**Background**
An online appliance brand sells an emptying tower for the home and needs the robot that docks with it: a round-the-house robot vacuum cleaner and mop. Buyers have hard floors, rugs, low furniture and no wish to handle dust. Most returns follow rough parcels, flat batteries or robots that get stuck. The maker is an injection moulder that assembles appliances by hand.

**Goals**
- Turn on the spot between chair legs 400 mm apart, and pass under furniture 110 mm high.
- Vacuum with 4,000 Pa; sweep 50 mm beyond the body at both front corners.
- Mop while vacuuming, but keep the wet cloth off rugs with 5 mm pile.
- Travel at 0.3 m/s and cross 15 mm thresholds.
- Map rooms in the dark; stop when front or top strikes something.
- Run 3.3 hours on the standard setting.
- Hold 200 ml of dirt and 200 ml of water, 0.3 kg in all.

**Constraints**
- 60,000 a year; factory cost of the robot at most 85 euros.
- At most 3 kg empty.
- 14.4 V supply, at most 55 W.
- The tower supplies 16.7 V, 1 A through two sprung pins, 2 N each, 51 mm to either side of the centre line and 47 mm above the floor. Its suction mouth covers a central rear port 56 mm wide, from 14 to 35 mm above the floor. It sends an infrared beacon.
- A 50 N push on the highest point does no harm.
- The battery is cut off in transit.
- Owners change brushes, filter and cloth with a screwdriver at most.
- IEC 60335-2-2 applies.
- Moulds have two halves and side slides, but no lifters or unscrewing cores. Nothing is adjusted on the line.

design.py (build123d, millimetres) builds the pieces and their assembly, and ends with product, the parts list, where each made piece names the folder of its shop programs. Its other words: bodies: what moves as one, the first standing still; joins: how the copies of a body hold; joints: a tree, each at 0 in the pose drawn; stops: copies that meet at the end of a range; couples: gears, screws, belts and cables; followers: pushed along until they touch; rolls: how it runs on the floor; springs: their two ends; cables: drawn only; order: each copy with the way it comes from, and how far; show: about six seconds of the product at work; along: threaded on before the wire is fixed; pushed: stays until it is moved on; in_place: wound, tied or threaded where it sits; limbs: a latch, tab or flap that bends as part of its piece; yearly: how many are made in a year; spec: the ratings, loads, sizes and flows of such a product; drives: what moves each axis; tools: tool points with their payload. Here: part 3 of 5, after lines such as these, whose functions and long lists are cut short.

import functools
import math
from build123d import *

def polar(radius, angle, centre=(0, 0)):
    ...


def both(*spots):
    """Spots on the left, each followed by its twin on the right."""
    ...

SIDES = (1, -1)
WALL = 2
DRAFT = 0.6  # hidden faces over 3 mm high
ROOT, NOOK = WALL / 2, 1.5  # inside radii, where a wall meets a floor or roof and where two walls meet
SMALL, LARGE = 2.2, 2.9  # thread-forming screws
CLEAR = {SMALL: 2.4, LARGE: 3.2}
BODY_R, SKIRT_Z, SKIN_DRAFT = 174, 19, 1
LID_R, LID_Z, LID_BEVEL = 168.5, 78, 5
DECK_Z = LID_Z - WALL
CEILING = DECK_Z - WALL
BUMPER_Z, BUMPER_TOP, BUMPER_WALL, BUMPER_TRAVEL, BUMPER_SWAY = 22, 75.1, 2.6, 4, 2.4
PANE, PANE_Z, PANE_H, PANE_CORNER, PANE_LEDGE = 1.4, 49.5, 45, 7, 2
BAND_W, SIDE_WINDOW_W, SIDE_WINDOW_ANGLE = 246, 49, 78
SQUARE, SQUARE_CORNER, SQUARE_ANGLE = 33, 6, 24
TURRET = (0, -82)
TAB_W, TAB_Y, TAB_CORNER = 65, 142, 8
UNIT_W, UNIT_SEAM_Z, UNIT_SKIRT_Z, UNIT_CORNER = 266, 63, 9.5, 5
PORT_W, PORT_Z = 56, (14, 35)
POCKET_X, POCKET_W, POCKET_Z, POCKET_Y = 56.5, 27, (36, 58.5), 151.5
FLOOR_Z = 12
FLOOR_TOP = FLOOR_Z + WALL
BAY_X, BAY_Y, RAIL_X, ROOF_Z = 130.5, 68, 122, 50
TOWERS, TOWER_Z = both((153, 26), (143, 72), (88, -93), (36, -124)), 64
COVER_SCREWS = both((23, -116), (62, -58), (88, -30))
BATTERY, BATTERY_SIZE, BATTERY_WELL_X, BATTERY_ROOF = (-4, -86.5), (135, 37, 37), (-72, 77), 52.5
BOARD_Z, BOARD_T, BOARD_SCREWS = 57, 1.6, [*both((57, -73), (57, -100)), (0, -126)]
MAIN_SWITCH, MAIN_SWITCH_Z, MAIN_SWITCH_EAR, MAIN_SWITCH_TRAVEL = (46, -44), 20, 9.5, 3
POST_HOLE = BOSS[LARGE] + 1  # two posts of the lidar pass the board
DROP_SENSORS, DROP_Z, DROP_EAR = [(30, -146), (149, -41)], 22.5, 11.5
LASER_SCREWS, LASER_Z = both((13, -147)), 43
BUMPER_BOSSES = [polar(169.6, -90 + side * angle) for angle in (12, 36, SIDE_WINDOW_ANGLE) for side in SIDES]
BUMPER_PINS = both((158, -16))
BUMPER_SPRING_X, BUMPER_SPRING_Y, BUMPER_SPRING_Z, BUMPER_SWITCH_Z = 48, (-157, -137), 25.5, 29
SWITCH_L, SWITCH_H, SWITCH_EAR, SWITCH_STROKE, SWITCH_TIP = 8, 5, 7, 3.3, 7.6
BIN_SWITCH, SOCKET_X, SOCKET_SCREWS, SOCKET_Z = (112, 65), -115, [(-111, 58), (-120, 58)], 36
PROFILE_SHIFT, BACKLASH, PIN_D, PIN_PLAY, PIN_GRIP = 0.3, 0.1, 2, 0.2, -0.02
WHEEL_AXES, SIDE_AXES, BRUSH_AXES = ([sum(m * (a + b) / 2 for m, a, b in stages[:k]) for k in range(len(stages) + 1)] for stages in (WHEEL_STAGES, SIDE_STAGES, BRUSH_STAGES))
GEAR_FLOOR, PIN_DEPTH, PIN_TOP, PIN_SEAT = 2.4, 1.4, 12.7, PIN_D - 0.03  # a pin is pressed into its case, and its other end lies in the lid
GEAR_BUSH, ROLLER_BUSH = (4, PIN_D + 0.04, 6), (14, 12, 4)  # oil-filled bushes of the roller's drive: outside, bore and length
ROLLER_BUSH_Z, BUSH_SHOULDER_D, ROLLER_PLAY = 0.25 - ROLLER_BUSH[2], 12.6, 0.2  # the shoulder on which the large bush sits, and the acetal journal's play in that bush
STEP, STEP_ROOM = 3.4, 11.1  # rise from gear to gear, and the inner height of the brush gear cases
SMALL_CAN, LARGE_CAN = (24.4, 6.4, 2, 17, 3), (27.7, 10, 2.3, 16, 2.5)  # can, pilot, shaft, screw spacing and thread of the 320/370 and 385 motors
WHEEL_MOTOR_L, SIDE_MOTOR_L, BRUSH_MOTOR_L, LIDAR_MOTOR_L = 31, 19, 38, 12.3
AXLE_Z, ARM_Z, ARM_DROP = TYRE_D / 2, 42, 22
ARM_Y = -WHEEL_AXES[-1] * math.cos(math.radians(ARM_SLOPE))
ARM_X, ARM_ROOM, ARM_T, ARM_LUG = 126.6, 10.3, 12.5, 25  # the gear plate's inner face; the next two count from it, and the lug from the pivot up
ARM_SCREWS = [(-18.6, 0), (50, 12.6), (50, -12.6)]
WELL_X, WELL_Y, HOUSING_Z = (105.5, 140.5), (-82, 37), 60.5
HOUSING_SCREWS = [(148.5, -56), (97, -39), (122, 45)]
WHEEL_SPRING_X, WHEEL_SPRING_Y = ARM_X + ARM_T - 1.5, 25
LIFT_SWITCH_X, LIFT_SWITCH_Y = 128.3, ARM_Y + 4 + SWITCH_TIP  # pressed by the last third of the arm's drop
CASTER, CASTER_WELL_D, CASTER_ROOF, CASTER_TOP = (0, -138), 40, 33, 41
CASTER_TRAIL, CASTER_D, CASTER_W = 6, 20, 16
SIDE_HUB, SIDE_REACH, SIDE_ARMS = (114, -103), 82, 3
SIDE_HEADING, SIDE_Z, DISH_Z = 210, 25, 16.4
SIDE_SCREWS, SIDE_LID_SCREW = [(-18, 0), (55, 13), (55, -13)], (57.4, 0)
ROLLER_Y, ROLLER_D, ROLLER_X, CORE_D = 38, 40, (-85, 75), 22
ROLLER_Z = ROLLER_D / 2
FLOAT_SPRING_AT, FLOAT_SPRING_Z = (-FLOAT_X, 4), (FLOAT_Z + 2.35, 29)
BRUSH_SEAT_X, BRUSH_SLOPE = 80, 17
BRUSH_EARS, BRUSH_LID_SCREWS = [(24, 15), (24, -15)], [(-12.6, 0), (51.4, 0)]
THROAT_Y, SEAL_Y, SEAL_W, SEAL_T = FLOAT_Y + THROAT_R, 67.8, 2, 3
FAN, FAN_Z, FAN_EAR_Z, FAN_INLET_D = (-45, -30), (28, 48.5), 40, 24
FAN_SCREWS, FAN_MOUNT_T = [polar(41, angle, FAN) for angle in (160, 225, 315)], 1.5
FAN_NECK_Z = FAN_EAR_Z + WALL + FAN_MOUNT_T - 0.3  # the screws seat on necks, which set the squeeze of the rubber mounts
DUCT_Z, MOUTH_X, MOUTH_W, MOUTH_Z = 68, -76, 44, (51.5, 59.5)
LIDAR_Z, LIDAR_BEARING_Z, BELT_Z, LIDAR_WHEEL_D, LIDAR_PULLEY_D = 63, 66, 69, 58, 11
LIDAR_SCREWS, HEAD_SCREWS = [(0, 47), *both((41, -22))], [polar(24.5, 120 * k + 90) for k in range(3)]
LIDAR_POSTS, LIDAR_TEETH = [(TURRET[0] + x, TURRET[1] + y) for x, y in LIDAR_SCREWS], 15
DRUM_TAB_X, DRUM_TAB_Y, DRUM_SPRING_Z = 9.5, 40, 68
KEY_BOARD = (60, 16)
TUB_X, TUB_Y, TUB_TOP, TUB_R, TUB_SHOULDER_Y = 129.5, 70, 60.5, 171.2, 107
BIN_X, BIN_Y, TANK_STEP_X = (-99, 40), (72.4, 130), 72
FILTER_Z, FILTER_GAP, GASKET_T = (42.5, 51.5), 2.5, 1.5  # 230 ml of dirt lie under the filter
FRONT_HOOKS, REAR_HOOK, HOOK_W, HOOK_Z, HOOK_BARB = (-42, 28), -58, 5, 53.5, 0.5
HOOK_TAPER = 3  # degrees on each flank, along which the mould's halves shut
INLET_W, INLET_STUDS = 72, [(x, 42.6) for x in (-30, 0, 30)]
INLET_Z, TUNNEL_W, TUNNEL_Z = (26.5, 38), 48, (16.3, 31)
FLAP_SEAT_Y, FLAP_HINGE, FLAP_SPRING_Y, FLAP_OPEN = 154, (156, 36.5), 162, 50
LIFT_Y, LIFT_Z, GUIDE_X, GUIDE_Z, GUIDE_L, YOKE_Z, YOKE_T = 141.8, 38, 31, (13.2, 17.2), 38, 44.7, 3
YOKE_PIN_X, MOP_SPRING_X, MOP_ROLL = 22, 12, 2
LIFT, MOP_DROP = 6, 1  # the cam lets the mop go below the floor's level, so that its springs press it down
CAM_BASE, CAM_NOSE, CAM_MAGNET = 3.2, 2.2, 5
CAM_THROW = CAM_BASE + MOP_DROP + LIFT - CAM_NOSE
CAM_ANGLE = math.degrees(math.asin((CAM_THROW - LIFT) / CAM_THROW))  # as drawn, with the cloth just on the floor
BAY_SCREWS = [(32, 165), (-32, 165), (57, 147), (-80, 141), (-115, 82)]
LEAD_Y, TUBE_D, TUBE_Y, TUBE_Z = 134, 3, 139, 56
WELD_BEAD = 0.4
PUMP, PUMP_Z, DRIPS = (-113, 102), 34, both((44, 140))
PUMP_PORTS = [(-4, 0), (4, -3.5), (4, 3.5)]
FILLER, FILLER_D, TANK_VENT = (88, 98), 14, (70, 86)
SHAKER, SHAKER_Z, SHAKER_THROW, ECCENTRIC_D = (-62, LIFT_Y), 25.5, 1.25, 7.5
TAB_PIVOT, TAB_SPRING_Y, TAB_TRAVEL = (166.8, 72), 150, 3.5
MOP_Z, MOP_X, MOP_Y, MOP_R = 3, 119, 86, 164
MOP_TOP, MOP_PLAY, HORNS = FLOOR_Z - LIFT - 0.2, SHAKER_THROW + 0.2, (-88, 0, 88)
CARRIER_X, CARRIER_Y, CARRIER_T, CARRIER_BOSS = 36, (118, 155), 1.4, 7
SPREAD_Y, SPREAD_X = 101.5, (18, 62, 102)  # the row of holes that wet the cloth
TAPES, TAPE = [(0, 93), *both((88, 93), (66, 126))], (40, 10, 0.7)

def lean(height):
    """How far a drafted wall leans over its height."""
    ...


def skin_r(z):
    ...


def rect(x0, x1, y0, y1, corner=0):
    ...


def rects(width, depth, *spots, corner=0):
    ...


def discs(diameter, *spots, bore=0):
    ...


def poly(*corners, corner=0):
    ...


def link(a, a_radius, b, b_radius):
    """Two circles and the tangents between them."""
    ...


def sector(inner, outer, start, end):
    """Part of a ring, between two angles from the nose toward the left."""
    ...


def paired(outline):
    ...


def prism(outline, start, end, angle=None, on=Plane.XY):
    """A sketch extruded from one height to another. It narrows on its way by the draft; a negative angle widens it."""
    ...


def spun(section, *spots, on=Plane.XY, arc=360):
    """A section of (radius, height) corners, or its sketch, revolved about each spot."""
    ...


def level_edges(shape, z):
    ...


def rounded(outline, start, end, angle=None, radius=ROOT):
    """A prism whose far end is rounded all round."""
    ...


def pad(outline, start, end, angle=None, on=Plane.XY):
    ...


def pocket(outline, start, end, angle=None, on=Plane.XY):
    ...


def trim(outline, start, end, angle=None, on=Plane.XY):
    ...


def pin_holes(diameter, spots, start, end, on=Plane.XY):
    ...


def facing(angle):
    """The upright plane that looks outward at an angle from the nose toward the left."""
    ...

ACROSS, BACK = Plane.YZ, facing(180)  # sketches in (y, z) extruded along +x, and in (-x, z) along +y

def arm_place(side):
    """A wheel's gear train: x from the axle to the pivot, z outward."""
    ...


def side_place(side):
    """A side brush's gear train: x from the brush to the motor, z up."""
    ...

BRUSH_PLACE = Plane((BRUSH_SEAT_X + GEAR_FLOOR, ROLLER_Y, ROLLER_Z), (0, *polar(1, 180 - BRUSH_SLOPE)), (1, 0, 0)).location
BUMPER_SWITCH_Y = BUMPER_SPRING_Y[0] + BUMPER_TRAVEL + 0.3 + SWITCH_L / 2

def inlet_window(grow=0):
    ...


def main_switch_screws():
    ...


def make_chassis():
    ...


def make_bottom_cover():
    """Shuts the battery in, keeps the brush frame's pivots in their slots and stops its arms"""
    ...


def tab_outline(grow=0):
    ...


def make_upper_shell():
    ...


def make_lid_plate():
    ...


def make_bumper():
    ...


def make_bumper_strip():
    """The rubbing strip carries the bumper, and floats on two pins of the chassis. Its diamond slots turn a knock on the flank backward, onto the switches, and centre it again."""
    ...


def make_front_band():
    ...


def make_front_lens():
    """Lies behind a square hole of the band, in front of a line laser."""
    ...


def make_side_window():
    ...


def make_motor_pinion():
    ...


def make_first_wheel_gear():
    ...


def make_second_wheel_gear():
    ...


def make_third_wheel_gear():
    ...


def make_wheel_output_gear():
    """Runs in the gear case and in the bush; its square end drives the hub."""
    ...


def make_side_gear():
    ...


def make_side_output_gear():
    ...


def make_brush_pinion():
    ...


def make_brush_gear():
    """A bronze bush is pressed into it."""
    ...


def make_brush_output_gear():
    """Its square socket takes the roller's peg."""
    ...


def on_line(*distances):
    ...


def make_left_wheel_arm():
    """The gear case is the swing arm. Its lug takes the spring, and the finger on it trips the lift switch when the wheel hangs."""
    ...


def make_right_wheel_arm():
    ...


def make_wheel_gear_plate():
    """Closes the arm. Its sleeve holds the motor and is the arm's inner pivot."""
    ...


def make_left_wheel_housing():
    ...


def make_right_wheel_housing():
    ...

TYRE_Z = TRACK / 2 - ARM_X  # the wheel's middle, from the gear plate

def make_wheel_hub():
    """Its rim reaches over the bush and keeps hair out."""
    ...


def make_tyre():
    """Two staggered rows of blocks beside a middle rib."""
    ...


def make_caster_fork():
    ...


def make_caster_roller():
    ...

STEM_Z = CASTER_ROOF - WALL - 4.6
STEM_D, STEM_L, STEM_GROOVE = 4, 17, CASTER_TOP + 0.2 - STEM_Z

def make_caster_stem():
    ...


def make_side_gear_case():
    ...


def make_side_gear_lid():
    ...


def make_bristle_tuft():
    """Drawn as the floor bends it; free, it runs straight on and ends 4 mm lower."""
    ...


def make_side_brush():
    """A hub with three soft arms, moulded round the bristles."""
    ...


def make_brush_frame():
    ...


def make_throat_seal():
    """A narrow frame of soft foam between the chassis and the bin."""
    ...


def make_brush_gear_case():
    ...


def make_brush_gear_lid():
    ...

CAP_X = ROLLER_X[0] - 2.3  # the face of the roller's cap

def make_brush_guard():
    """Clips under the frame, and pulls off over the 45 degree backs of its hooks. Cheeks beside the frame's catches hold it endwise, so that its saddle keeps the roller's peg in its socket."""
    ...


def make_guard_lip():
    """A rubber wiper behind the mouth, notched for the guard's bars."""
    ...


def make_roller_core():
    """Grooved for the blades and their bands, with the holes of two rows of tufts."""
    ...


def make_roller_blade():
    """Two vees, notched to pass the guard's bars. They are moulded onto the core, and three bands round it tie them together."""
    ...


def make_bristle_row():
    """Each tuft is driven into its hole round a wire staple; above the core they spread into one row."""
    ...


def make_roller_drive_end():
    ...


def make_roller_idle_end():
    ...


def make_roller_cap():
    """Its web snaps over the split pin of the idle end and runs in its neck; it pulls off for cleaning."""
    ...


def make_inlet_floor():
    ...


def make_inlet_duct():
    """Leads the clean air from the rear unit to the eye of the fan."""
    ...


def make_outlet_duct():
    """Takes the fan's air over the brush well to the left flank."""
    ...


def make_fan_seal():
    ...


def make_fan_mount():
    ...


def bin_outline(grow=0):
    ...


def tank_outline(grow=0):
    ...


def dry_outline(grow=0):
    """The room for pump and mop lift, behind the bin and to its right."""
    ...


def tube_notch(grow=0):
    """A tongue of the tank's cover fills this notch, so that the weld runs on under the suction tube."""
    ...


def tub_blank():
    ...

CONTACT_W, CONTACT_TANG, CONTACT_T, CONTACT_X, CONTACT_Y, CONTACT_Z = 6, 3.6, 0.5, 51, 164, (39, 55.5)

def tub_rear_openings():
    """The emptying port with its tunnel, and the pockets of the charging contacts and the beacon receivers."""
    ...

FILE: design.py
def tub_front_openings():
    """A flat face for the seals, with lead-ins at its corners; the dirt inlet, the air outlet, the window of the contact block and the catches of the lid"""
    with BuildPart() as openings:
        pad(rect(-TUB_X - 2, TUB_X + 2, FLOOR_Z - 1, TUB_TOP + 1), TUB_Y, TUB_Y - 3, on=BACK)
        pad(paired(poly((TUB_X - 2, TUB_Y - 1), (TUB_X + 1, TUB_Y - 1), (TUB_X + 1, TUB_Y + 7))), FLOOR_Z - 1, TUB_TOP + 1, 0)
        add([prism(poly((TUB_Y - 1, FLOOR_Z + 2.5), (TUB_Y - 1, FLOOR_Z - 1), (TUB_Y + 6, FLOOR_Z - 1)), side * (RAIL_X - 2), side * (TUB_X + 2), 0, ACROSS) for side in SIDES])
        pad(inlet_window() + rect(-MOUTH_X - MOUTH_W / 2 + 1, -MOUTH_X + MOUTH_W / 2, MOUTH_Z[0] + 0.5, MOUTH_Z[1] - 0.8, 2) + rects(20.1, 6.1, (-SOCKET_X, SOCKET_Z + 3)) + discs(2.4, *INLET_STUDS), TUB_Y, BIN_Y[0] + 0.8, 1, BACK)
        pad(rects(HOOK_W + 1, 3.4, *[(-x, HOOK_Z - 1.5) for x in FRONT_HOOKS]), TUB_Y, TUB_Y + 0.9, 0, BACK)
    return openings.part


def make_bin_and_tank():
    with BuildPart() as tub:
        add(tub_blank())
        add([tub_rear_openings(), tub_front_openings()], mode=Mode.SUBTRACT)
    return tub.part


def lid_hook(x, face):
    """A hook that hangs beside a face; its barb points along +y, and has a 45 degree back."""
    top, low = TUB_TOP + WALL, HOOK_Z - 2.6
    section = poly((face - 1.5, top), (face - 1.3, low), (face - 0.4, low), (face + HOOK_BARB, HOOK_Z - 0.9), (face + HOOK_BARB, HOOK_Z - HOOK_BARB), (face - 0.1, HOOK_Z + 0.1), (face - 0.2, TUB_TOP), (face - 0.2, top))
    return prism(section, x - HOOK_W, x + HOOK_W, 0, ACROSS) & prism(rects(HOOK_W, 20, (x, face)), top, low - 1, HOOK_TAPER)


REAR_HOOK_Y = BIN_Y[1] + WALL + 2.3  # the face of the bay cover's catch
LID_HOOKS, HOOK_BEND = {"right lid hook": (FRONT_HOOKS[0], TUB_Y), "left lid hook": (FRONT_HOOKS[1], TUB_Y), "rear lid hook": (REAR_HOOK, REAR_HOOK_Y)}, 4


def make_bin_lid():
    """Three hooks keep it shut, and its fingers keep the filter down. It pulls off by two finger wells, with about 30 N, once the unit is out"""
    wells, top = [(-10, 88), (-10, 114)], TUB_TOP + WALL
    fingers = [(x, BIN_Y[0] + 3.6) for x in (-45, 30)] + [(x, BIN_Y[1] - 3.6) for x in (-75, 30)]
    with BuildPart() as lid:
        pad(bin_outline(0.6), TUB_TOP, top)
        pad(rects(HOOK_W + 5, 4, *[(x, TUB_Y + 0.5) for x in FRONT_HOOKS]) + rect(REAR_HOOK - HOOK_W / 2, REAR_HOOK + HOOK_W / 2, BIN_Y[1], REAR_HOOK_Y - 0.8), TUB_TOP, top)
        pocket(rects(HOOK_W + 1, 1.4, *[(x, TUB_Y + 0.5) for x in FRONT_HOOKS]), TUB_TOP - 0.5, top + 0.5)
        add([lid_hook(*hook) for hook in LID_HOOKS.values()])
        pad(bin_outline(-1.8) - bin_outline(-3), TUB_TOP + 0.1, TUB_TOP - 2.4)
        pad(rects(8, 1.8, *fingers), TUB_TOP + 0.1, FILTER_Z[1] + 0.1)
        add(rounded(discs(20, *wells), TUB_TOP + 0.1, TUB_TOP - 6, 3, ROOT + 1.8))
        fillet([level_edges(lid, TUB_TOP).sort_by_distance((*well, TUB_TOP))[0] for well in wells], ROOT)
        add(rounded(discs(16.4, *wells), top, TUB_TOP - 4.2, 3), mode=Mode.SUBTRACT)
    return lid.part


def make_bin_gasket():
    """Lies round the lid's rib and presses outward on the bin's walls, so that it doesn't lift the lid"""
    with BuildPart() as gasket:
        pad(bin_outline(0.65) - bin_outline(-1.8), 0, GASKET_T)
    return gasket.part


def make_filter_seal():
    """A collar round the filter, which presses on the bin's walls"""
    with BuildPart() as seal:
        pad(bin_outline(0.8) - bin_outline(-FILTER_GAP), 0, 3, 0)
    return seal.part


INLET_FLAP_Y = BIN_Y[0] + lean(TUB_TOP - INLET_STUDS[0][1])


def make_inlet_flap():
    """Hangs behind the inlet on three pulled-through studs. The air bends it up; it falls shut, and keeps the dirt in. Its own z points out through the wall"""
    stud_z, wall = INLET_STUDS[0][1], INLET_FLAP_Y - TUB_Y
    with BuildPart() as flap:
        pad(rect(-INLET_W / 2 - 2.5, INLET_W / 2 + 2.5, INLET_Z[0] - 2, stud_z + 2.4, 1), 0, -0.6)
        pad(rect(-INLET_W / 2 - 2.5, INLET_W / 2 + 2.5, stud_z - 2.4, stud_z + 2.4, 1), 0, -1.6)
        add(spun([(0, 0), (1.2, 0), (1.2, wall), (1.7, wall), (1.7, wall + 0.3), (0.8, wall + 1.3), (0, wall + 1.3)], *INLET_STUDS))
    return flap.part


def tank_cover_blank():
    seat = TUB_TOP + WELD_BEAD
    with BuildPart() as cover:
        pad(tank_outline(1.2), seat, TUB_TOP + WALL)
        pad(tank_outline(-0.1), TUB_TOP, seat)
        pad(tank_outline(-0.1) - tank_outline(-1.4), TUB_TOP + 0.1, TUB_TOP - 2)
        # the energy director runs all round the rim, and round the tongue
        pad(tank_outline(0.68) - tank_outline(0.02), seat, TUB_TOP, 25)
        add(prism(tube_notch(-WELD_BEAD), TANK_STEP_X, TANK_STEP_X + 4, 0, ACROSS) & prism(rect(TANK_STEP_X + 0.8, TANK_STEP_X + 3.4, 120, 160), TUB_TOP + 1, TUBE_Z - 6))
        add(prism(tube_notch(), TANK_STEP_X, TANK_STEP_X + 4, 0, ACROSS) & prism(rect(TANK_STEP_X + 1.3, TANK_STEP_X + 1.95, 120, 160), TUB_TOP + 1, TUBE_Z - 6))
        pad(link(FILLER, 13, polar(18, 0, FILLER), 7.8), TUB_TOP + 0.1, TUB_TOP - 2.4)
        pocket(link(FILLER, 11.2, polar(18, 0, FILLER), 6), TUB_TOP + WALL, TUB_TOP - 0.4)
        pin_holes(FILLER_D, [FILLER], TUB_TOP - 3, TUB_TOP)
        pin_holes(2, [TANK_VENT], TUB_TOP - 1, TUB_TOP + 3)
    return cover.part


def tube_seat():
    return prism(discs(TUBE_D + 2.6, (TUBE_Y, TUBE_Z)), TANK_STEP_X - 1, TANK_STEP_X + 4, 0, ACROSS)


def make_tank_cover():
    """Welded on by ultrasound; it is drawn standing on its energy director, which melts. Air follows the pumped water in through a membrane"""
    with BuildPart() as cover:
        add(tank_cover_blank())
        add(tube_seat(), mode=Mode.SUBTRACT)
    return cover.part


def make_tank_plug():
    """A soft bung with a pull tab"""
    r = FILLER_D / 2 + 0.3
    with BuildPart() as plug:
        pad(link((0, 0), 10, (14, 0), 4), 0, WALL)
        add(spun([(r - 2.3, 0), (r - 2.1, -5), (r - 0.8, -5), (r, -2.8), (r, 0)]))
    return plug.part


def tab_pin_hole(play, side):
    return prism(discs(PIN_D + play, TAB_PIVOT), side * 8, side * 17, 0, ACROSS)


def bay_cover_blank():
    top, (hinge_y, hinge_z) = TUB_TOP + WALL, FLAP_HINGE
    with BuildPart() as cover:
        pad(dry_outline(0.7), TUB_TOP, top)
        # the catch of the bin lid's rear hook, and the slots that guide the mop's yoke and let it roll
        pad(rect(REAR_HOOK - HOOK_W / 2 - 0.5, REAR_HOOK + HOOK_W / 2 + 0.5, REAR_HOOK_Y, REAR_HOOK_Y + 1.8), TUB_TOP, HOOK_Z + 0.1)
        pocket(rect(REAR_HOOK - HOOK_W / 2 - 0.5, REAR_HOOK + HOOK_W / 2 + 0.5, BIN_Y[1], REAR_HOOK_Y), TUB_TOP, top + 0.5)
        pocket(paired(link((YOKE_PIN_X - MOP_ROLL, LIFT_Y), 2.1, (YOKE_PIN_X + MOP_ROLL, LIFT_Y), 2.1)), TUB_TOP - 0.5, top + 0.5)
        # lugs, spring seat and stop of the tab
        pad(rects(3.6, 5.6, *both((13.9, TAB_PIVOT[0] - 0.2))), top - 1, TAB_PIVOT[1] + 3)
        pad(discs(3.8, (0, TAB_SPRING_Y)), top - 1, top + 2.5)
        pad(rects(1.6, 4, *both((9, TAB_Y + 1))), top - 1, 68.2)
        # fingers that keep the flap and both motors down, the stops of the flap, and pegs for its spring and the mop's
        pad(rects(2.2, 3.2, *both((PORT_W / 2 + 0.6, hinge_y))), TUB_TOP + 1, hinge_z + 1.7)
        pad(rects(8, 1.9, (16, LIFT_Y - 5), (16, LIFT_Y + 5)), TUB_TOP + 1, LIFT_Z + 5)
        pad(rects(4, 2, (SHAKER[0], SHAKER[1] + 3.8)), TUB_TOP + 1, SHAKER_Z + 24.1)
        stop_y, stop_z = polar(1.5, FLAP_OPEN + 90, polar(8, FLAP_OPEN, FLAP_HINGE))
        pad(rects(1.8, 2.4, *both((6, stop_y - 1.2))), stop_z, TUB_TOP + 1, -DRAFT)
        pad(discs(5.2, (0, FLAP_SPRING_Y), bore=2.4), TUB_TOP + 1, TUB_TOP - 6)
        pad(discs(4.6, *both((MOP_SPRING_X, LIFT_Y)), bore=2), TUB_TOP + 1, TUB_TOP - 2)
        pin_holes(CLEAR[SMALL], BAY_SCREWS, TUB_TOP - 1, top + 1)
        add(spun([(0, top - 1.15), (1.2, top - 1.15), (2.35, top), (2.35, top + 1), (0, top + 1)], *BAY_SCREWS), mode=Mode.SUBTRACT)
    return cover.part


def make_bay_cover():
    """Covers pump and mop lift"""
    with BuildPart() as cover:
        add(bay_cover_blank())
        add([tab_pin_hole(PIN_GRIP, side) for side in SIDES], mode=Mode.SUBTRACT)
    return cover.part

def release_tab_blank():
    low, tongue = UNIT_SEAM_Z + 0.1, CEILING - 4.2
    with BuildPart() as tab:
        add(spun([(0, DECK_Z), (skin_r(DECK_Z) - 2.8, DECK_Z), (skin_r(DECK_Z) - 1.9, DECK_Z - 1), (skin_r(low) - 1.6, low), (skin_r(low) + 0.1, low), (skin_r(DECK_Z) + 0.1, DECK_Z + 0.6), (skin_r(DECK_Z) - 1.3, LID_Z), (0, LID_Z)]))
        trim(tab_outline(), low - 0.5, LID_Z + 0.5)
        # lugs, spring seat and barbed tongue
        pad(rects(2.6, 8, *both((10.5, TAB_PIVOT[0] + 1))), DECK_Z + 1, TAB_PIVOT[1] - 3)
        pad(discs(3.8, (0, TAB_SPRING_Y)), DECK_Z + 1, DECK_Z - 2.5)
        pad(poly((TAB_Y - 9.5, tongue), (TAB_Y + 2.3, tongue), (TAB_Y + 2.5, DECK_Z + 0.5), (TAB_Y + 0.1, DECK_Z + 0.5), (TAB_Y, tongue + 2.2), (TAB_Y - 4.2, tongue + 2.2), (TAB_Y - 4.2, tongue + 3.4), (TAB_Y - 5.2, tongue + 3.4), (TAB_Y - 9.5, tongue + 1)), -11, 11, 0, ACROSS)
    return tab.part


def make_release_tab():
    """Pressed down, it frees the rear unit."""
    with BuildPart() as tab:
        add(release_tab_blank())
        add([tab_pin_hole(PIN_PLAY, side) for side in SIDES], mode=Mode.SUBTRACT)
    return tab.part


def make_emptying_flap():
    """Its own z points out of the port; the tower's air draws it open, until its lever meets two fingers of the bay cover. The peg on the lever keeps the foot of the spring."""
    drop = FLAP_HINGE[1] - PORT_Z[0] - 0.9
    with BuildPart() as flap:
        pad(rect(-PORT_W / 2 + 1.6, PORT_W / 2 - 1.6, -drop, 0.6, 1), -1, 1)
        pad(discs(3), -PORT_W / 2 - 1.8, PORT_W / 2 + 1.8, 0, ACROSS)
        reach = FLAP_SPRING_Y - FLAP_HINGE[0]
        pad(rects(15, 2, (0, 0.5)), 0, reach + 3.6)
        add(spun([(0, 1), (2.6, 1), (2.6, 2.6), (1.2, 5), (0, 5)], (0, reach), on=Plane((0, 0, 0), (-1, 0, 0), (0, 1, 0))))
        pad(rects(44, 1.4, (0, -drop / 2)), 0.9, 2.2)
    return flap.part


def make_flap_gasket():
    with BuildPart() as gasket:
        pad(rect(-PORT_W / 2 + 1.8, PORT_W / 2 - 1.8, PORT_Z[0] + 1 - FLAP_HINGE[1], -3.2, 1), 0, 1)
    return gasket.part


def make_outlet_seal():
    with BuildPart() as seal:
        pad(rects(MOUTH_W + 2 * SEAL_W, 7 + 2 * SEAL_W, corner=2 + SEAL_W) - rects(MOUTH_W, 7, corner=2), 0, SEAL_T)
    return seal.part


CONTACT_LEG, CONTACT_TAB, CONTACT_R = CONTACT_Y - POCKET_Y + 3.3, 2.5, 3
CONTACT_STRAIGHT = CONTACT_LEG - 2 * CONTACT_T + math.pi / 2 * 1.5 * CONTACT_T + CONTACT_TAB  # a leg before its tab is bent
CONTACT_EDGE = [(CONTACT_W / 2, CONTACT_Y - POCKET_Y), (CONTACT_TANG / 2, CONTACT_Y - POCKET_Y), (CONTACT_TANG / 2, CONTACT_STRAIGHT)]  # half the width, and the depth


def contact_strip(depth):
    """A strip bent to a loop that is open behind; its own z points out of the pocket."""
    half, edge = (CONTACT_Z[1] - CONTACT_Z[0]) / 2, [(CONTACT_W / 2, 1), *[(x, -along) for x, along in CONTACT_EDGE]]
    with BuildSketch() as section:
        for inset, mode in ((0, Mode.ADD), (CONTACT_T, Mode.SUBTRACT)):
            add(rect(inset - half, half - inset, inset - depth, -depth / 3, 2 * CONTACT_T - inset) + rect(inset - half, half - inset, -3 * depth / 4, -inset, CONTACT_R - inset), mode=mode)
        add(rects(2 * (half - 2 * CONTACT_T - CONTACT_TAB), 4, (0, -depth)), mode=Mode.SUBTRACT)
    with BuildPart() as strip:
        pad(section.sketch, -5, 5, 0, ACROSS)
        trim(poly(*edge, *[(-x, z) for x, z in edge[::-1]]), -20, 20, 0, Plane.XZ)
    return strip.part


def contact_blank():
    return contact_strip(2 * CONTACT_LEG)


def make_charging_contact():
    """Its shoulders stand on the pocket's floor, and the tabs of its tangs are bent over behind it."""
    return contact_strip(CONTACT_LEG)


def mop_outline(grow=0, front=None):
    with BuildSketch() as outline:
        Circle(MOP_R + grow)
        add(rect(-MOP_X - grow, MOP_X + grow, front or MOP_Y - 1 - grow, 190), mode=Mode.INTERSECT)
        fillet(outline.vertices(), 4)
    return outline.sketch


def water_ways(grow):
    """From each drip forward to a row of holes behind the cloth's leading edge."""
    (x, y), r = DRIPS[0], 2 + grow
    return paired(discs(2 * r + 3, (x, y)) + rect(x - r, x + r, SPREAD_Y, y) + link((SPREAD_X[0], SPREAD_Y), r, (SPREAD_X[-1], SPREAD_Y), r))


def make_mop_plate():
    """Slides to and fro on its carrier, driven by the eccentric between its two cheeks. A ramp and three horns lift it over a sill and shield the cloth's edge"""
    guides, top, roof = both((GUIDE_X, LIFT_Y)), MOP_Z + WALL, MOP_Z + CARRIER_T + 0.15
    toe, ramp = (MOP_Y - 1, 1.4), lambda z: (MOP_Y - 1 - (z - 1.4) / math.tan(math.radians(40)), z)
    nose = poly(toe, ramp(MOP_TOP - 0.5), (ramp(MOP_TOP - 0.5)[0], MOP_TOP), (MOP_Y - 3.4, MOP_TOP), (MOP_Y - 2.4, top), (MOP_Y + 0.1, top), (MOP_Y, toe[1]))
    horn = poly(ramp(top - 1), ramp(FLOOR_Z - 0.6), (ramp(FLOOR_Z - 0.6)[0], FLOOR_Z + 0.4), (ramp(FLOOR_Z - 0.6)[0] + 2, FLOOR_Z + 0.4), (MOP_Y - 0.6, top - 0.2))
    room = lambda grow: rect(-CARRIER_X - MOP_PLAY - 0.2 - grow, CARRIER_X + MOP_PLAY + 0.2 + grow, CARRIER_Y[0] - 0.3 - grow, CARRIER_Y[1] + 0.3 + grow, 2 + grow)
    with BuildPart() as plate:
        pad(mop_outline(), MOP_Z, top)
        add(prism(nose, -MOP_X, MOP_X, 0, ACROSS) & prism(rect(4.5 - MOP_X, MOP_X - 4.5, 60, 100), 0, MOP_TOP + 1))
        add(prism(horn, -MOP_X, MOP_X, 0, ACROSS) & prism(rects(2.2, 40, *[(x, MOP_Y) for x in HORNS]), 0, FLOOR_Z + 1))
        pad((mop_outline(-1) - mop_outline(-2.4)) + room(1.5) + water_ways(1.2), top - 0.1, MOP_TOP)
        pocket(water_ways(0), top, MOP_TOP + 1)
        pin_holes(2, both(*[(x, SPREAD_Y) for x in SPREAD_X]), MOP_Z - 1, top + 1)
        pad(rects(2, 9, *[(SHAKER[0] + side * (ECCENTRIC_D / 2 + 0.98), SHAKER[1]) for side in SIDES]), top - 0.1, SHAKER_Z - WALL - LIFT - 0.5)
        pocket(room(0), MOP_Z - 1, roof)
        for x, y in guides:
            pocket(link((x - MOP_PLAY + 0.1, y), CARRIER_BOSS / 2 + 0.1, (x + MOP_PLAY - 0.1, y), CARRIER_BOSS / 2 + 0.1), roof - 0.5, MOP_TOP + 0.5)
        pocket(rects(TAPE[0] + 0.6, TAPE[1] + 0.6, *TAPES, corner=1), MOP_Z - 1, MOP_Z + TAPE[2])
    return plate.part


CARRIER_Z = MOP_Z + 0.1


def make_mop_carrier():
    """Lies under the mop plate, and is screwed to the guide posts through its slots"""
    guides = both((GUIDE_X, LIFT_Y))
    with BuildPart() as carrier:
        pad(rect(-CARRIER_X, CARRIER_X, *CARRIER_Y, 2), CARRIER_Z, CARRIER_Z + CARRIER_T)
        pad(discs(CARRIER_BOSS, *guides), CARRIER_Z + CARRIER_T, MOP_TOP + 0.1)
        pin_holes(3.2, guides, MOP_Z - 1, 10)
        add(spun([(0, CARRIER_Z - 1), (3.4, CARRIER_Z - 1), (3.4, CARRIER_Z + 0.1), (1.5, CARRIER_Z + 2), (0, CARRIER_Z + 2)], *guides), mode=Mode.SUBTRACT)
    return carrier.part


ECCENTRIC_L = SHAKER_Z - WALL - FLOOR_Z - 1


def make_shaker_eccentric():
    """Pressed on the flat of the motor's shaft. It is long enough to stay between the plate's cheeks while the mop is lifted"""
    r = ECCENTRIC_D / 2
    with BuildPart() as eccentric:
        add(spun([(0, 0), (r - 0.5, 0), (r - lean(ECCENTRIC_L), 0.5), (r, ECCENTRIC_L), (0, ECCENTRIC_L)], (0, -SHAKER_THROW)))
        pocket(discs(2.94) & rect(-2, 2, -2, 0.97), -1, ECCENTRIC_L + 1, 0)
    return eccentric.part


def make_mop_yoke():
    """Joins the guide posts above the cam. Its two pins run in the bay cover, 46 mm above the posts' bores, so that a push under the mop's nose can't jam it"""
    guides, foot, top = both((GUIDE_X, LIFT_Y)), rect(-4.6, -1.4, LIFT_Y - 3, LIFT_Y + CAM_THROW + 1), YOKE_Z + YOKE_T
    pin_top = TUB_TOP + WALL + MOP_DROP + 0.6
    with BuildPart() as yoke:
        pad(link(guides[0], 3.6, guides[1], 3.6) + foot, YOKE_Z, top, 1)
        add(spun([(0, top), (2.1, top), (2.1 - lean(pin_top - top), pin_top - 0.6), (1.4, pin_top), (0, pin_top)], *both((YOKE_PIN_X, LIFT_Y))))
        pad(discs(4.6, *both((MOP_SPRING_X, LIFT_Y)), bore=2), top, top + 2.5)
        pad(foot, YOKE_Z, LIFT_Z + CAM_BASE + MOP_DROP)
        pin_holes(3.2, guides, YOKE_Z - 1, top + 1)
    return yoke.part


def make_mop_cam():
    """Upright, it holds the mop up without current. Its magnet marks the low end for a Hall switch"""
    with BuildPart() as cam:
        pad(link((0, 0), CAM_BASE, (CAM_THROW, 0), CAM_NOSE), 0, 4, 0)
        pocket(discs(2.94) & rect(-2, 2, -2, 0.97), -1, 5, 0)
        pocket(discs(2.1, (CAM_MAGNET, 0)), -1, 5, 0)
    return cam.part


# Boards

BOARD_OUTLINE = [(81, -61), (81, -104), (62, -116), (29, -116), (29, -143)]


def make_main_board():
    with BuildPart() as board:
        pad(poly(*BOARD_OUTLINE, *[(-x, y) for x, y in BOARD_OUTLINE[::-1]], corner=2), 0, BOARD_T)
        pin_holes(CLEAR[SMALL], BOARD_SCREWS, -1, 3)
        pin_holes(POST_HOLE, LIDAR_POSTS[1:], -1, 3)
    return board.part


def make_key_board():
    """Three touch keys that sense a finger through the lid."""
    with BuildPart() as board:
        pad(rects(*KEY_BOARD, corner=2), 0, 1)
    return board.part


# Bought parts


def headed_screw(section, top, head_d):
    with BuildPart() as screw:
        add(spun(section))
        pocket(rects(head_d / 2, head_d / 8) + rects(head_d / 8, head_d / 2), top, top - head_d / 5)
    return screw.part


@functools.cache
def tapping_screw(d, length):
    return headed_screw([(0, -length), (0.1 * d, -length), (d / 2, 0.8 * d - length), (d / 2, 0), (0.95 * d, 0), (0.95 * d, 0.48 * d), (0.63 * d, 0.83 * d), (0, 0.83 * d)], 0.83 * d, 1.9 * d)


@functools.cache
def pan_screw(d, length):
    head, high = {2: (4, 1.6), 2.5: (5, 2.1), 3: (5.6, 2.4)}[d]
    return headed_screw([(0, -length), (0.38 * d, -length), (d / 2, 0.12 * d - length), (d / 2, 0), (head / 2, 0), (head / 2, 0.45 * high), (0.29 * head, high), (0, high)], high, head)


def countersunk_screw(d, length, head):
    return headed_screw([(0, -length), (0.3 * d, -length), (d / 2, 0.2 * d - length), (d / 2, (d - head) / 2), (head / 2, 0), (0, 0)], 0, head)


def dowel(d, length):
    return spun([(0, 0), (d / 2 - 0.2, 0), (d / 2, 0.2), (d / 2, length - 0.2), (d / 2 - 0.2, length), (0, length)])


def ring(outside, bore, length):
    return prism(discs(outside, bore=bore), 0, length, 0)


def e_clip():
    return prism(discs(7, bore=3.2) - poly((0, 1.3), (4, 1.9), (4, -1.9), (0, -1.3)), 0, 0.6)


def can_motor(can, length, encoder=False):
    """The front face is z = 0. Two tags, or the Hall board of an encoder, stand at the tail."""
    diameter, pilot, shaft, spacing, thread = can
    with BuildPart() as motor:
        add(spun([(0, -length), (diameter / 2 - 0.6, -length), (diameter / 2, 0.6 - length), (diameter / 2, -0.8), (diameter / 2 - 0.8, 0), (pilot / 2, 0), (pilot / 2, 1.5), (0, 1.5)]))
        pad(rects(2, 0.5, (0, 9), (0, -9)), -length, -length - 2)
        if encoder:
            pad(discs(diameter - 0.4, bore=6), -length - 1.5, -length - 2.7)
            pad(rects(3, 13, (-9.5, 0)) & discs(diameter - 0.4), -length - 2.7, -length - 6.5, 0)
        pin_holes(shaft + 0.04, [(0, 0)], -length - 1, 2)
        pin_holes(thread, [(0, side * spacing / 2) for side in SIDES], 0, -4.5)
    return motor.part


def can_rotor(can, length, reach, encoder=False):
    with BuildPart() as rotor:
        pad(discs(can[2]), reach, -length - 5 * encoder, 0)
        if encoder:
            pad(discs(14), -length - 3.5, -length - 6)
    return rotor.part


def can_threads(can):
    return [{"male": False, "d": can[4], "pitch": {2: 0.4, 2.5: 0.45, 3: 0.5}[can[4]], "from": [0, side * can[3] / 2, 0], "to": [0, side * can[3] / 2, -4.5]} for side in SIDES]


def gear_motor():
    """An N20 gear motor, with the bearing boss and the two tags on its tail."""
    with BuildPart() as motor:
        pad(rects(12, 10), 0, -9, 0)
        pad(discs(12) & rects(12, 10), -9, -24, 0)
        pad(discs(4), 0, 0.7)
        pad(discs(5), -24, -25.2)
        pad(rects(0.3, 1.5, *both((4, 0))), -24, -25.5)
        pin_holes(3.04, [(0, 0)], 1, -5)
    return motor.part


def gear_motor_shaft():
    with BuildPart() as shaft:
        pad(discs(3), -5, 10, 0)
        pocket(rect(-2, 2, 1, 2), 1.95, 10, 0)
    return shaft.part


def main_switch():
    """A slide switch, with an ear at each end."""
    with BuildPart() as body:
        pad(rects(12, 6), -5.8, 1, 0)
        pad(link((-MAIN_SWITCH_EAR, 0), 2.6, (MAIN_SWITCH_EAR, 0), 2.6), 0, 1)
        pin_holes(CLEAR[SMALL], both((MAIN_SWITCH_EAR, 0)), 0, 1)
        pocket(rects(3 + MAIN_SWITCH_TRAVEL, 3.06), -5.8, -3, 0)
    return body.part


def main_switch_knob():
    return prism(rects(3, 3), -3, -9.6, 0)


def beacon_receiver():
    return spun([(0, -3), (2.5, -3), (2.5, 0), (3.5, 0), (3.5, 1), (2, 2), (0, 2.4)])


def volute(grow):
    """The fan's casing widens clockwise toward its snout on +x."""
    spots = [polar(37 + grow - 5 * k / 6, 90 + 45 * k) for k in range(7)]
    with BuildSketch() as outline:
        with BuildLine():
            for k in (0, 2, 4):
                ThreePointArc(*spots[k:k + 3])
            tongue = polar(31.5 + grow, 33 - 1.8 * grow)
            ThreePointArc(spots[6], polar(31.7 + grow, 16), tongue)
            Polyline(tongue, (47 - grow, tongue[1]), (47 - grow, spots[0][1]), spots[0])
        make_face()
    return outline.sketch


def fan_casing():
    ears = [(x - FAN[0], y - FAN[1]) for x, y in FAN_SCREWS]
    with BuildPart() as casing:
        pad(volute(0), FAN_Z[0] + 2, FAN_Z[1], 0)
        pad(discs(32), FAN_Z[0] + 2, FLOOR_TOP + 2, 0)
        add([prism(link(ear, 4.6, (0.7 * ear[0], 0.7 * ear[1]), 6), FAN_EAR_Z, FAN_EAR_Z + WALL) for ear in ears])
        pocket(volute(-1.3), FAN_Z[0] + 3.3, FAN_Z[1] - 1.3, 0)
        pin_holes(FAN_INLET_D, [(0, 0)], FAN_Z[1] - 2, FAN_Z[1])
        pin_holes(3.04, [(0, 0)], FLOOR_TOP + 4, FAN_Z[0] + 4)
        pin_holes(5.4, ears, FAN_EAR_Z, FAN_EAR_Z + WALL)
    return casing.part


def fan_impeller():
    back, shroud = FAN_Z[1] - 10, FAN_Z[1] - 3
    with BuildPart() as impeller:
        pad(discs(3), FLOOR_TOP + 4, back, 0)
        pad(discs(58), back, back + 1)
        pad(discs(58, bore=FAN_INLET_D), shroud, shroud + 1)
        with BuildSketch() as blades:
            with PolarLocations(20, 9):
                Rectangle(20, 1, rotation=40)
        pad(blades.sketch, back + 1, shroud, 0)
    return impeller.part


def battery_pack():
    """Eight 18650 cells and their protection board in a sleeve."""
    length, width, height = BATTERY_SIZE
    return prism(rects(width, height, (0, height / 2), corner=9), -length / 2, length / 2, 0, ACROSS)


def switch_body():
    """A detector switch: its plunger points to +y, its screw stands on +x."""
    with BuildPart() as body:
        pad(rects(6, SWITCH_L) + link((0, 0), 2.4, (SWITCH_EAR, 0), 2.4), -SWITCH_H / 2, SWITCH_H / 2, 0)
        pin_holes(CLEAR[SMALL], [(SWITCH_EAR, 0)], -3, 3)
        pin_holes(2.06, [(0, 0)], 0.5 - SWITCH_L / 2, SWITCH_L, BACK)
    return body.part


def switch_plunger():
    """Its tip is y = 0."""
    return spun([(0, -7), (1, -7), (1, -0.3), (0.7, 0), (0, 0)], on=BACK)


def drop_sensor():
    with BuildPart() as sensor:
        pad(rects(10, 16, corner=1), DROP_Z - 6.5, DROP_Z + 1.5, 0)
        pad(link((0, 6), 2.6, (0, DROP_EAR), 2.6), DROP_Z, DROP_Z + 1.5)
        pad(rects(7, 3.4, (0, 3)), DROP_Z + 1.5, DROP_Z + 4.5)
        pin_holes(CLEAR[SMALL], [(0, DROP_EAR)], DROP_Z, DROP_Z + 2)
        pin_holes(4, [(0, 4), (0, -4)], DROP_Z - 6.5, DROP_Z - 5.5)
    return sensor.part


def wall_sensor():
    with BuildPart() as sensor:
        pad(rect(4, 12, -8, 8, 1), 0, 11, 0)
        pad(link((0, 0), 3, (6, 0), 3), 0, WALL)
        pin_holes(CLEAR[SMALL], [(0, 0)], 0, WALL)
        pin_holes(4.5, [(4, 5.5), (-4, 5.5)], 11, 12, ACROSS)
    return sensor.part


def line_laser():
    """Two line lasers, one behind each square window; between them the camera, and two receivers for the tower's beacon."""
    with BuildPart() as bar:
        pad(sector(151, 160, -SQUARE_ANGLE - 2.5, SQUARE_ANGLE + 2.5), LASER_Z, LASER_Z + 12, 0)
        add([prism(link((x, y), 3, (x, y - 7), 3), LASER_Z, LASER_Z + WALL) for x, y in LASER_SCREWS])
        add([prism(discs(8, (0, PANE_Z), bore=5), 158, 163, 0, facing(angle)) for angle in (-SQUARE_ANGLE, 0, SQUARE_ANGLE)])
        add([prism(discs(5, (0, PANE_Z)), 158, 162, 0, facing(side * 6)) for side in SIDES])
        pin_holes(CLEAR[SMALL], LASER_SCREWS, LASER_Z, LASER_Z + WALL)
    return bar.part


def carpet_sensor():
    return spun([(0, -8), (6, -8), (6, 0), (7, 0), (7, 1.5), (0, 1.5)])


def speaker():
    return spun([(0, 0), (10, 0), (10, 4), (8.6, 4), (4, 2.6), (0, 3.2)])


def lidar_head():
    with BuildPart() as head:
        pad(discs(LIDAR_WHEEL_D), 0, WALL)
        pad(rects(36, 26, corner=3), WALL, 15, 0)
        add([prism(discs(d, (x, 9), bore=d - 2.4), 12, 22, 0, facing(0)) for x, d in ((-10, 7), (9, 11))])
        pin_holes(CLEAR[SMALL], HEAD_SCREWS, 0, WALL)
    return head.part


def index_sensor():
    with BuildPart() as fork:
        pad(rects(5.8, 4), 0, 5.2, 0)
        pocket(rects(2.4, 4), 2, 6, 0)
    return fork.part


def hall_sensor():
    """Stands on a small board, beside the magnet of the cam."""
    with BuildPart() as sensor:
        pad(rect(-12, 1.5, -9, 3), 0, 1)
        pad(rects(3, 4), 1, 7, 0)
    return sensor.part


def unit_socket():
    """Twelve spring pins that meet the rear unit."""
    screws = [(x - SOCKET_X, y) for x, y in SOCKET_SCREWS]
    with BuildPart() as socket:
        pad(rect(-10, 10, 54.5, 68), 0, WALL)
        pad(rect(-10, 10, 62, 68), WALL, 6, 0)
        with BuildSketch() as pins:
            with Locations((0, 3)), GridLocations(3, 2.5, 6, 2):
                Circle(0.6)
        pad(pins.sketch, 68, TUB_Y, 0, BACK)
        pin_holes(CLEAR[SMALL], screws, 0, WALL)
    return socket.part


def water_pump():
    with BuildPart() as pump:
        pad(discs(12), 0, -18, 0)
        pad(link((0, -10), 3, (0, 10), 3), 0, WALL)
        pad(rects(16, 14, corner=2), 0, 8, 0)
        pad(discs(2.6, *PUMP_PORTS, bore=1.4), 8, 11)
        pin_holes(CLEAR[SMALL], [(0, 10), (0, -10)], 0, WALL)
    return pump.part


def hepa_filter():
    """Lies across the whole bin."""
    window, height = bin_outline(-FILTER_GAP - 3), FILTER_Z[1] - FILTER_Z[0]
    with BuildPart() as cartridge:
        pad(bin_outline(-FILTER_GAP) - window, 0, height, 0)
        with BuildSketch() as pleats:
            with Locations((sum(BIN_X) / 2, sum(BIN_Y) / 2)), GridLocations(3.2, 0, 40, 1):
                Rectangle(0.6, BIN_Y[1] - BIN_Y[0])
            add(bin_outline(-FILTER_GAP - 1), mode=Mode.INTERSECT)
        pad(pleats.sketch, 0.7, height - 0.3, 0)
    return cartridge.part


def guide_post():
    """A round M3 spacer."""
    with BuildPart() as spacer:
        add(dowel(5, GUIDE_L))
        pin_holes(3, [(0, 0)], 0, 8)
        pin_holes(3, [(0, 0)], GUIDE_L - 8, GUIDE_L)
    return spacer.part


# Springs, each as wire, outside diameter, active coils, free length and fitted length

WHEEL_SPRING = (0.9, 8, 42, 57.5, WHEEL_SPRING_Y - ARM_Y - 3.6)  # 4.3 N at the tyre: with roller and mop, less than the robot's weight, so that it sits on its stops
BUMPER_SPRING = (0.5, 6, 10, 23, BUMPER_SPRING_Y[1] - BUMPER_SPRING_Y[0])
MOP_SPRING = (0.45, 6, 6, 16.5, TUB_TOP - YOKE_Z - YOKE_T)
TAB_SPRING = (0.5, 5.4, 8, 17, DECK_Z - TUB_TOP - WALL)
FLOAT_SPRING = (0.5, 5.6, 8, 17, FLOAT_SPRING_Z[1] - FLOAT_SPRING_Z[0])
FLAP_SPRING = (0.4, 6.4, 16, 27, TUB_TOP - FLAP_HINGE[1] - 1.5)


def coil(spring):
    wire, outside, _, _, fitted = spring
    with BuildPart() as tube:
        pad(discs(outside, bore=outside - 2 * wire), 0, fitted, 0)
    return tube.part


def make_wheel_spring():
    return coil(WHEEL_SPRING)


def make_bumper_spring():
    return coil(BUMPER_SPRING)


def make_mop_spring():
    return coil(MOP_SPRING)


def make_tab_spring():
    return coil(TAB_SPRING)


def make_float_spring():
    return coil(FLOAT_SPRING)


def make_flap_spring():
    return coil(FLAP_SPRING)


# Places

OVER = Rot(180, 0, 0)  # turns a screw or a motor upside down
ARMS, SIDE_DRIVES = [arm_place(side) for side in SIDES], [side_place(side) for side in SIDES]
LIDAR, SWIVEL = Pos(*TURRET), Pos(*CASTER)
ROLLER = Pos(sum(ROLLER_X) / 2, ROLLER_Y, ROLLER_Z)
FLAP = Pos(0, *FLAP_HINGE) * BACK.location
LIFT_MOTOR = Plane((1, LIFT_Y, LIFT_Z), (0, -1, 0), (-1, 0, 0)).location
CAM = Pos(-5, LIFT_Y, LIFT_Z) * ACROSS.location * Rot(0, 0, CAM_ANGLE)
SHAKER_MOTOR = Pos(*SHAKER, SHAKER_Z) * Rot(0, 180, 0)
GUIDES, PINION_Z, GEAR_LID_TOP = both((GUIDE_X, LIFT_Y)), STEP_ROOM - 0.2, STEP_ROOM + 2.6
SIDE_BRUSHES = [Pos(0, 0, -SIDE_Z) * drive * Rot(0, 0, -90 * side) for side, drive in zip(SIDES, SIDE_DRIVES)]

# Each detector switch: its name, its place, and how far it is pressed as drawn
SWITCHES = [
    ("left bumper switch", Pos(BUMPER_SPRING_X, BUMPER_SWITCH_Y, BUMPER_SWITCH_Z + SWITCH_H / 2) * OVER, 0),
    ("right bumper switch", Pos(-BUMPER_SPRING_X, BUMPER_SWITCH_Y, BUMPER_SWITCH_Z + SWITCH_H / 2) * Rot(0, 0, 180), 0),
    ("left lift switch", Pos(LIFT_SWITCH_X, LIFT_SWITCH_Y, HOUSING_Z + SWITCH_H / 2) * Rot(0, 0, 180), 0),
    ("right lift switch", Pos(-LIFT_SWITCH_X, LIFT_SWITCH_Y, HOUSING_Z + SWITCH_H / 2) * OVER, 0),
    ("bin switch", Pos(*BIN_SWITCH, SOCKET_Z + SWITCH_H / 2), SWITCH_TIP - TUB_Y + BIN_SWITCH[1]),
    ("turret switch", LIDAR * Pos(DRUM_TAB_X, DRUM_TAB_Y + SWITCH_TIP, LIDAR_Z + 1.8 + SWITCH_H / 2) * OVER, 0),
]


def at(spots, z, turn=Location()):
    return [Pos(*spot, z) * turn for spot in spots]


def within(frames, places):
    return [frame * place for frame in frames for place in places]


def motor_screws(can, x, z, turn=Location()):
    return at([(x, side * can[3] / 2) for side in SIDES], z, turn)


if __name__ == "__main__":
    assembly = Compound(children=[
        Location() * make_chassis(),  # Chassis-1
        Location() * make_bottom_cover(),  # Bottom cover-1
        Location() * make_upper_shell(),  # Upper shell-1
        Location() * make_lid_plate(),  # Lid plate-1
        *[place * tapping_screw(LARGE, 9.5) for place in at(TOWERS, TOWER_Z - WALL, OVER)],  # Shell screw
        *[place * tapping_screw(SMALL, 8) for place in at(COVER_SCREWS, FLOOR_Z + 0.8, OVER)],  # Cover screw
        Location() * make_bumper(),  # Bumper-1
        Location() * make_bumper_strip(),  # Bumper strip-1
        Location() * make_front_band(),  # Front band-1
        *[Rot(0, 0, side * SQUARE_ANGLE) * make_front_lens() for side in SIDES],  # Front lens
        *[Rot(0, 0, side * SIDE_WINDOW_ANGLE) * make_side_window() for side in SIDES],  # Side window
        *[place * tapping_screw(SMALL, 6.5) for place in at(BUMPER_BOSSES, SKIRT_Z + 1.9, OVER)],  # Strip screw
        *[place * ring(12, 2.7, 0.8) for place in at(BUMPER_PINS, BUMPER_Z + 0.3)],  # Bumper washer
        *[place * tapping_screw(SMALL, 6.5) for place in at(BUMPER_PINS, BUMPER_Z + 1.1)],  # Bumper screw
        *[place * make_bumper_spring() for place in at(both((BUMPER_SPRING_X, BUMPER_SPRING_Y[0])), BUMPER_SPRING_Z, BACK.location)],  # Bumper spring
        *[place * switch_body() for _, place, _ in SWITCHES],  # Switch
        *[place * Pos(0, SWITCH_TIP - pressed) * switch_plunger() for _, place, pressed in SWITCHES],  # Switch plunger
        *[Pos((place * Pos(SWITCH_EAR)).position) * Pos(0, 0, SWITCH_H / 2) * tapping_screw(SMALL, 9.5) for _, place, _ in SWITCHES],  # Switch screw
        Pos(*MAIN_SWITCH, MAIN_SWITCH_Z) * main_switch(),  # Main switch-1
        Pos(MAIN_SWITCH[0] + MAIN_SWITCH_TRAVEL / 2, MAIN_SWITCH[1], MAIN_SWITCH_Z) * main_switch_knob(),  # Main switch knob-1
        *[place * tapping_screw(SMALL, 6.5) for place in at(main_switch_screws(), MAIN_SWITCH_Z + 1)],  # Main switch screw
        Location() * make_left_wheel_housing(),  # Left wheel housing-1
        Location() * make_right_wheel_housing(),  # Right wheel housing-1
        *[place * tapping_screw(LARGE, 9.5) for place in at(both(*HOUSING_SCREWS), ARM_Z + WALL)],  # Housing screw
        ARMS[0] * make_left_wheel_arm(),  # Left wheel arm-1
        ARMS[1] * make_right_wheel_arm(),  # Right wheel arm-1
        *[arm * make_wheel_gear_plate() for arm in ARMS],  # Wheel gear plate
        *[place * tapping_screw(SMALL, 9.5) for place in within(ARMS, at(ARM_SCREWS, -GEAR_FLOOR, OVER))],  # Arm screw
        *[arm * Pos(0, 0, -6) * ring(11, 8, 6) for arm in ARMS],  # Wheel bush
        *[place * dowel(PIN_D, 14) for place in within(ARMS, at(on_line(*WHEEL_AXES[1:-1]), -PIN_DEPTH))],  # Wheel gear pin
        *[arm * Pos(WHEEL_AXES[4], 0, -GEAR_FLOOR) * can_motor(SMALL_CAN, WHEEL_MOTOR_L, True) for arm in ARMS],  # Wheel motor
        *[arm * Pos(WHEEL_AXES[4], 0, -GEAR_FLOOR) * can_rotor(SMALL_CAN, WHEEL_MOTOR_L, 6.8, True) for arm in ARMS],  # Wheel motor rotor
        *[place * pan_screw(3, 6) for place in within(ARMS, motor_screws(SMALL_CAN, WHEEL_AXES[4], 0))],  # Wheel motor screw
        *[arm * Pos(WHEEL_AXES[4], 0, 0.4) * make_motor_pinion() for arm in ARMS],  # Wheel pinion
        *[arm * Pos(WHEEL_AXES[3]) * make_first_wheel_gear() for arm in ARMS],  # First wheel gear
        *[arm * Pos(WHEEL_AXES[2]) * make_second_wheel_gear() for arm in ARMS],  # Second wheel gear
        *[arm * Pos(WHEEL_AXES[1]) * make_third_wheel_gear() for arm in ARMS],  # Third wheel gear
        *[arm * make_wheel_output_gear() for arm in ARMS],  # Wheel output gear
        *[arm * make_wheel_hub() for arm in ARMS],  # Wheel hub
        *[arm * Pos(0, 0, TYRE_Z) * make_tyre() for arm in ARMS],  # Tyre
        *[arm * Pos(0, 0, -15) * OVER * tapping_screw(LARGE, 9.5) for arm in ARMS],  # Wheel screw
        *[place * make_wheel_spring() for place in at(both((WHEEL_SPRING_X, ARM_Y + 3.6)), ARM_Z + ARM_LUG, BACK.location)],  # Wheel spring
        SWIVEL * make_caster_fork(),  # Caster fork-1
        SWIVEL * Pos(0, 0, STEM_Z) * make_caster_stem(),  # Caster stem-1
        SWIVEL * Pos(0, 0, STEM_Z + STEM_GROOVE + 0.05) * e_clip(),  # Caster clip-1
        SWIVEL * Pos(0, CASTER_TRAIL, CASTER_D / 2) * ACROSS.location * make_caster_roller(),  # Caster roller-1
        SWIVEL * Pos(-12, CASTER_TRAIL, CASTER_D / 2) * ACROSS.location * dowel(3, 24),  # Caster axle-1
        *[drive * make_side_gear_case() for drive in SIDE_DRIVES],  # Side gear case
        *[drive * make_side_gear_lid() for drive in SIDE_DRIVES],  # Side gear lid
        *[drive * Pos(*SIDE_LID_SCREW, GEAR_LID_TOP) * tapping_screw(SMALL, 8) for drive in SIDE_DRIVES],  # Side lid screw
        *[place * tapping_screw(LARGE, 13) for place in within(SIDE_DRIVES, at(SIDE_SCREWS, GEAR_LID_TOP))],  # Side drive screw
        *[place * dowel(PIN_D, 14) for place in within(SIDE_DRIVES, at(on_line(*SIDE_AXES[1:3]), -PIN_DEPTH))],  # Side gear pin
        *[drive * Pos(0, 0, PIN_TOP - 12) * dowel(PIN_D, 12) for drive in SIDE_DRIVES],  # Side output pin
        *[drive * Pos(SIDE_AXES[3], 0, GEAR_LID_TOP) * OVER * can_motor(SMALL_CAN, SIDE_MOTOR_L) for drive in SIDE_DRIVES],  # Side motor
        *[drive * Pos(SIDE_AXES[3], 0, GEAR_LID_TOP) * OVER * can_rotor(SMALL_CAN, SIDE_MOTOR_L, 6.8) for drive in SIDE_DRIVES],  # Side motor rotor
        *[place * pan_screw(3, 6) for place in within(SIDE_DRIVES, motor_screws(SMALL_CAN, SIDE_AXES[3], STEP_ROOM, OVER))],  # Side motor screw
        *[drive * Pos(SIDE_AXES[3], 0, PINION_Z) * OVER * make_motor_pinion() for drive in SIDE_DRIVES],  # Side pinion
        *[drive * Pos(SIDE_AXES[2], 0, STEP) * make_side_gear() for drive in SIDE_DRIVES],  # First side gear
        *[drive * Pos(SIDE_AXES[1]) * make_side_gear() for drive in SIDE_DRIVES],  # Second side gear
        *[drive * make_side_output_gear() for drive in SIDE_DRIVES],  # Side output gear
        *[hub * make_side_brush() for hub in SIDE_BRUSHES],  # Side brush
        *[hub * Rot(0, 0, 360 / SIDE_ARMS * k) * make_bristle_tuft() for hub in SIDE_BRUSHES for k in range(SIDE_ARMS)],  # Bristle tuft
        *[place * tapping_screw(SMALL, 8) for place in at(both(SIDE_HUB), 10, OVER)],  # Side brush screw

        Location() * make_brush_frame(),  # Brush frame-1
        Pos(0, SEAL_Y) * BACK.location * make_throat_seal(),  # Throat seal-1
        Pos(*FLOAT_SPRING_AT, FLOAT_SPRING_Z[0]) * make_float_spring(),  # Float spring-1
        Location() * make_brush_guard(),  # Brush guard-1
        Pos(0, ROLLER_Y + 17) * facing(0).location * make_guard_lip(),  # Guard lip-1
        BRUSH_PLACE * make_brush_gear_case(),  # Brush gear case-1
        BRUSH_PLACE * make_brush_gear_lid(),  # Brush gear lid-1
        *[BRUSH_PLACE * place * tapping_screw(SMALL, 6.5) for place in at(BRUSH_EARS, -0.4)],  # Brush case screw
        *[BRUSH_PLACE * place * tapping_screw(SMALL, 9.5) for place in at(BRUSH_LID_SCREWS, GEAR_LID_TOP)],  # Brush lid screw
        *[BRUSH_PLACE * place * dowel(PIN_D, 14) for place in at(on_line(*BRUSH_AXES[1:3]), -PIN_DEPTH)],  # Brush gear pin
        BRUSH_PLACE * Pos(0, 0, PIN_TOP - 12) * dowel(PIN_D, 12),  # Brush output pin-1
        BRUSH_PLACE * Pos(BRUSH_AXES[3], 0, -GEAR_FLOOR) * can_motor(LARGE_CAN, BRUSH_MOTOR_L),  # Brush motor-1
        BRUSH_PLACE * Pos(BRUSH_AXES[3], 0, -GEAR_FLOOR) * can_rotor(LARGE_CAN, BRUSH_MOTOR_L, 13.5),  # Brush motor rotor-1
        *[BRUSH_PLACE * place * pan_screw(2.5, 5) for place in motor_screws(LARGE_CAN, BRUSH_AXES[3], 0)],  # Brush motor screw
        BRUSH_PLACE * Pos(BRUSH_AXES[3], 0, PINION_Z - 4) * make_brush_pinion(),  # Brush pinion-1
        BRUSH_PLACE * Pos(BRUSH_AXES[2], 0, STEP) * make_brush_gear(),  # First brush gear-1
        BRUSH_PLACE * Pos(BRUSH_AXES[1]) * make_brush_gear(),  # Second brush gear-1
        *[BRUSH_PLACE * Pos(x, 0, z + 0.85) * ring(*GEAR_BUSH) for x, z in ((BRUSH_AXES[2], STEP), (BRUSH_AXES[1], 0))],  # Brush gear bush
        BRUSH_PLACE * Pos(0, 0, ROLLER_BUSH_Z) * ring(*ROLLER_BUSH),  # Roller bush-1
        BRUSH_PLACE * make_brush_output_gear(),  # Brush output gear-1
        ROLLER * make_roller_core(),  # Roller core-1
        ROLLER * make_roller_blade(),  # Roller blade-1
        *[ROLLER * Rot(turn, 0, 0) * make_bristle_row() for turn in (90, 270)],  # Bristle row
        BRUSH_PLACE * Pos(0, 0, ROLLER_X[1] - BRUSH_SEAT_X - GEAR_FLOOR) * make_roller_drive_end(),  # Roller drive end-1
        Pos(ROLLER_X[0], ROLLER_Y, ROLLER_Z) * Rot(0, -90, 0) * make_roller_idle_end(),  # Roller idle end-1
        Pos(CAP_X, ROLLER_Y, ROLLER_Z) * Rot(0, -90, 0) * make_roller_cap(),  # Roller cap-1
        Pos(*FAN) * fan_casing(),  # Fan-1
        Pos(*FAN) * fan_impeller(),  # Fan impeller-1
        *[place * make_fan_mount() for place in at(FAN_SCREWS, FAN_EAR_Z - FAN_MOUNT_T) + at(FAN_SCREWS, FAN_EAR_Z + WALL)],  # Fan mount
        *[place * ring(8, 2.7, 0.8) for place in at(FAN_SCREWS, FAN_NECK_Z)],  # Fan washer
        *[place * tapping_screw(SMALL, 6.5) for place in at(FAN_SCREWS, FAN_NECK_Z + 0.8)],  # Fan screw
        Pos(*FAN, FAN_Z[1]) * make_fan_seal(),  # Fan seal-1
        Location() * make_inlet_floor(),  # Inlet floor-1
        Location() * make_inlet_duct(),  # Inlet duct-1
        Location() * make_outlet_duct(),  # Outlet duct-1
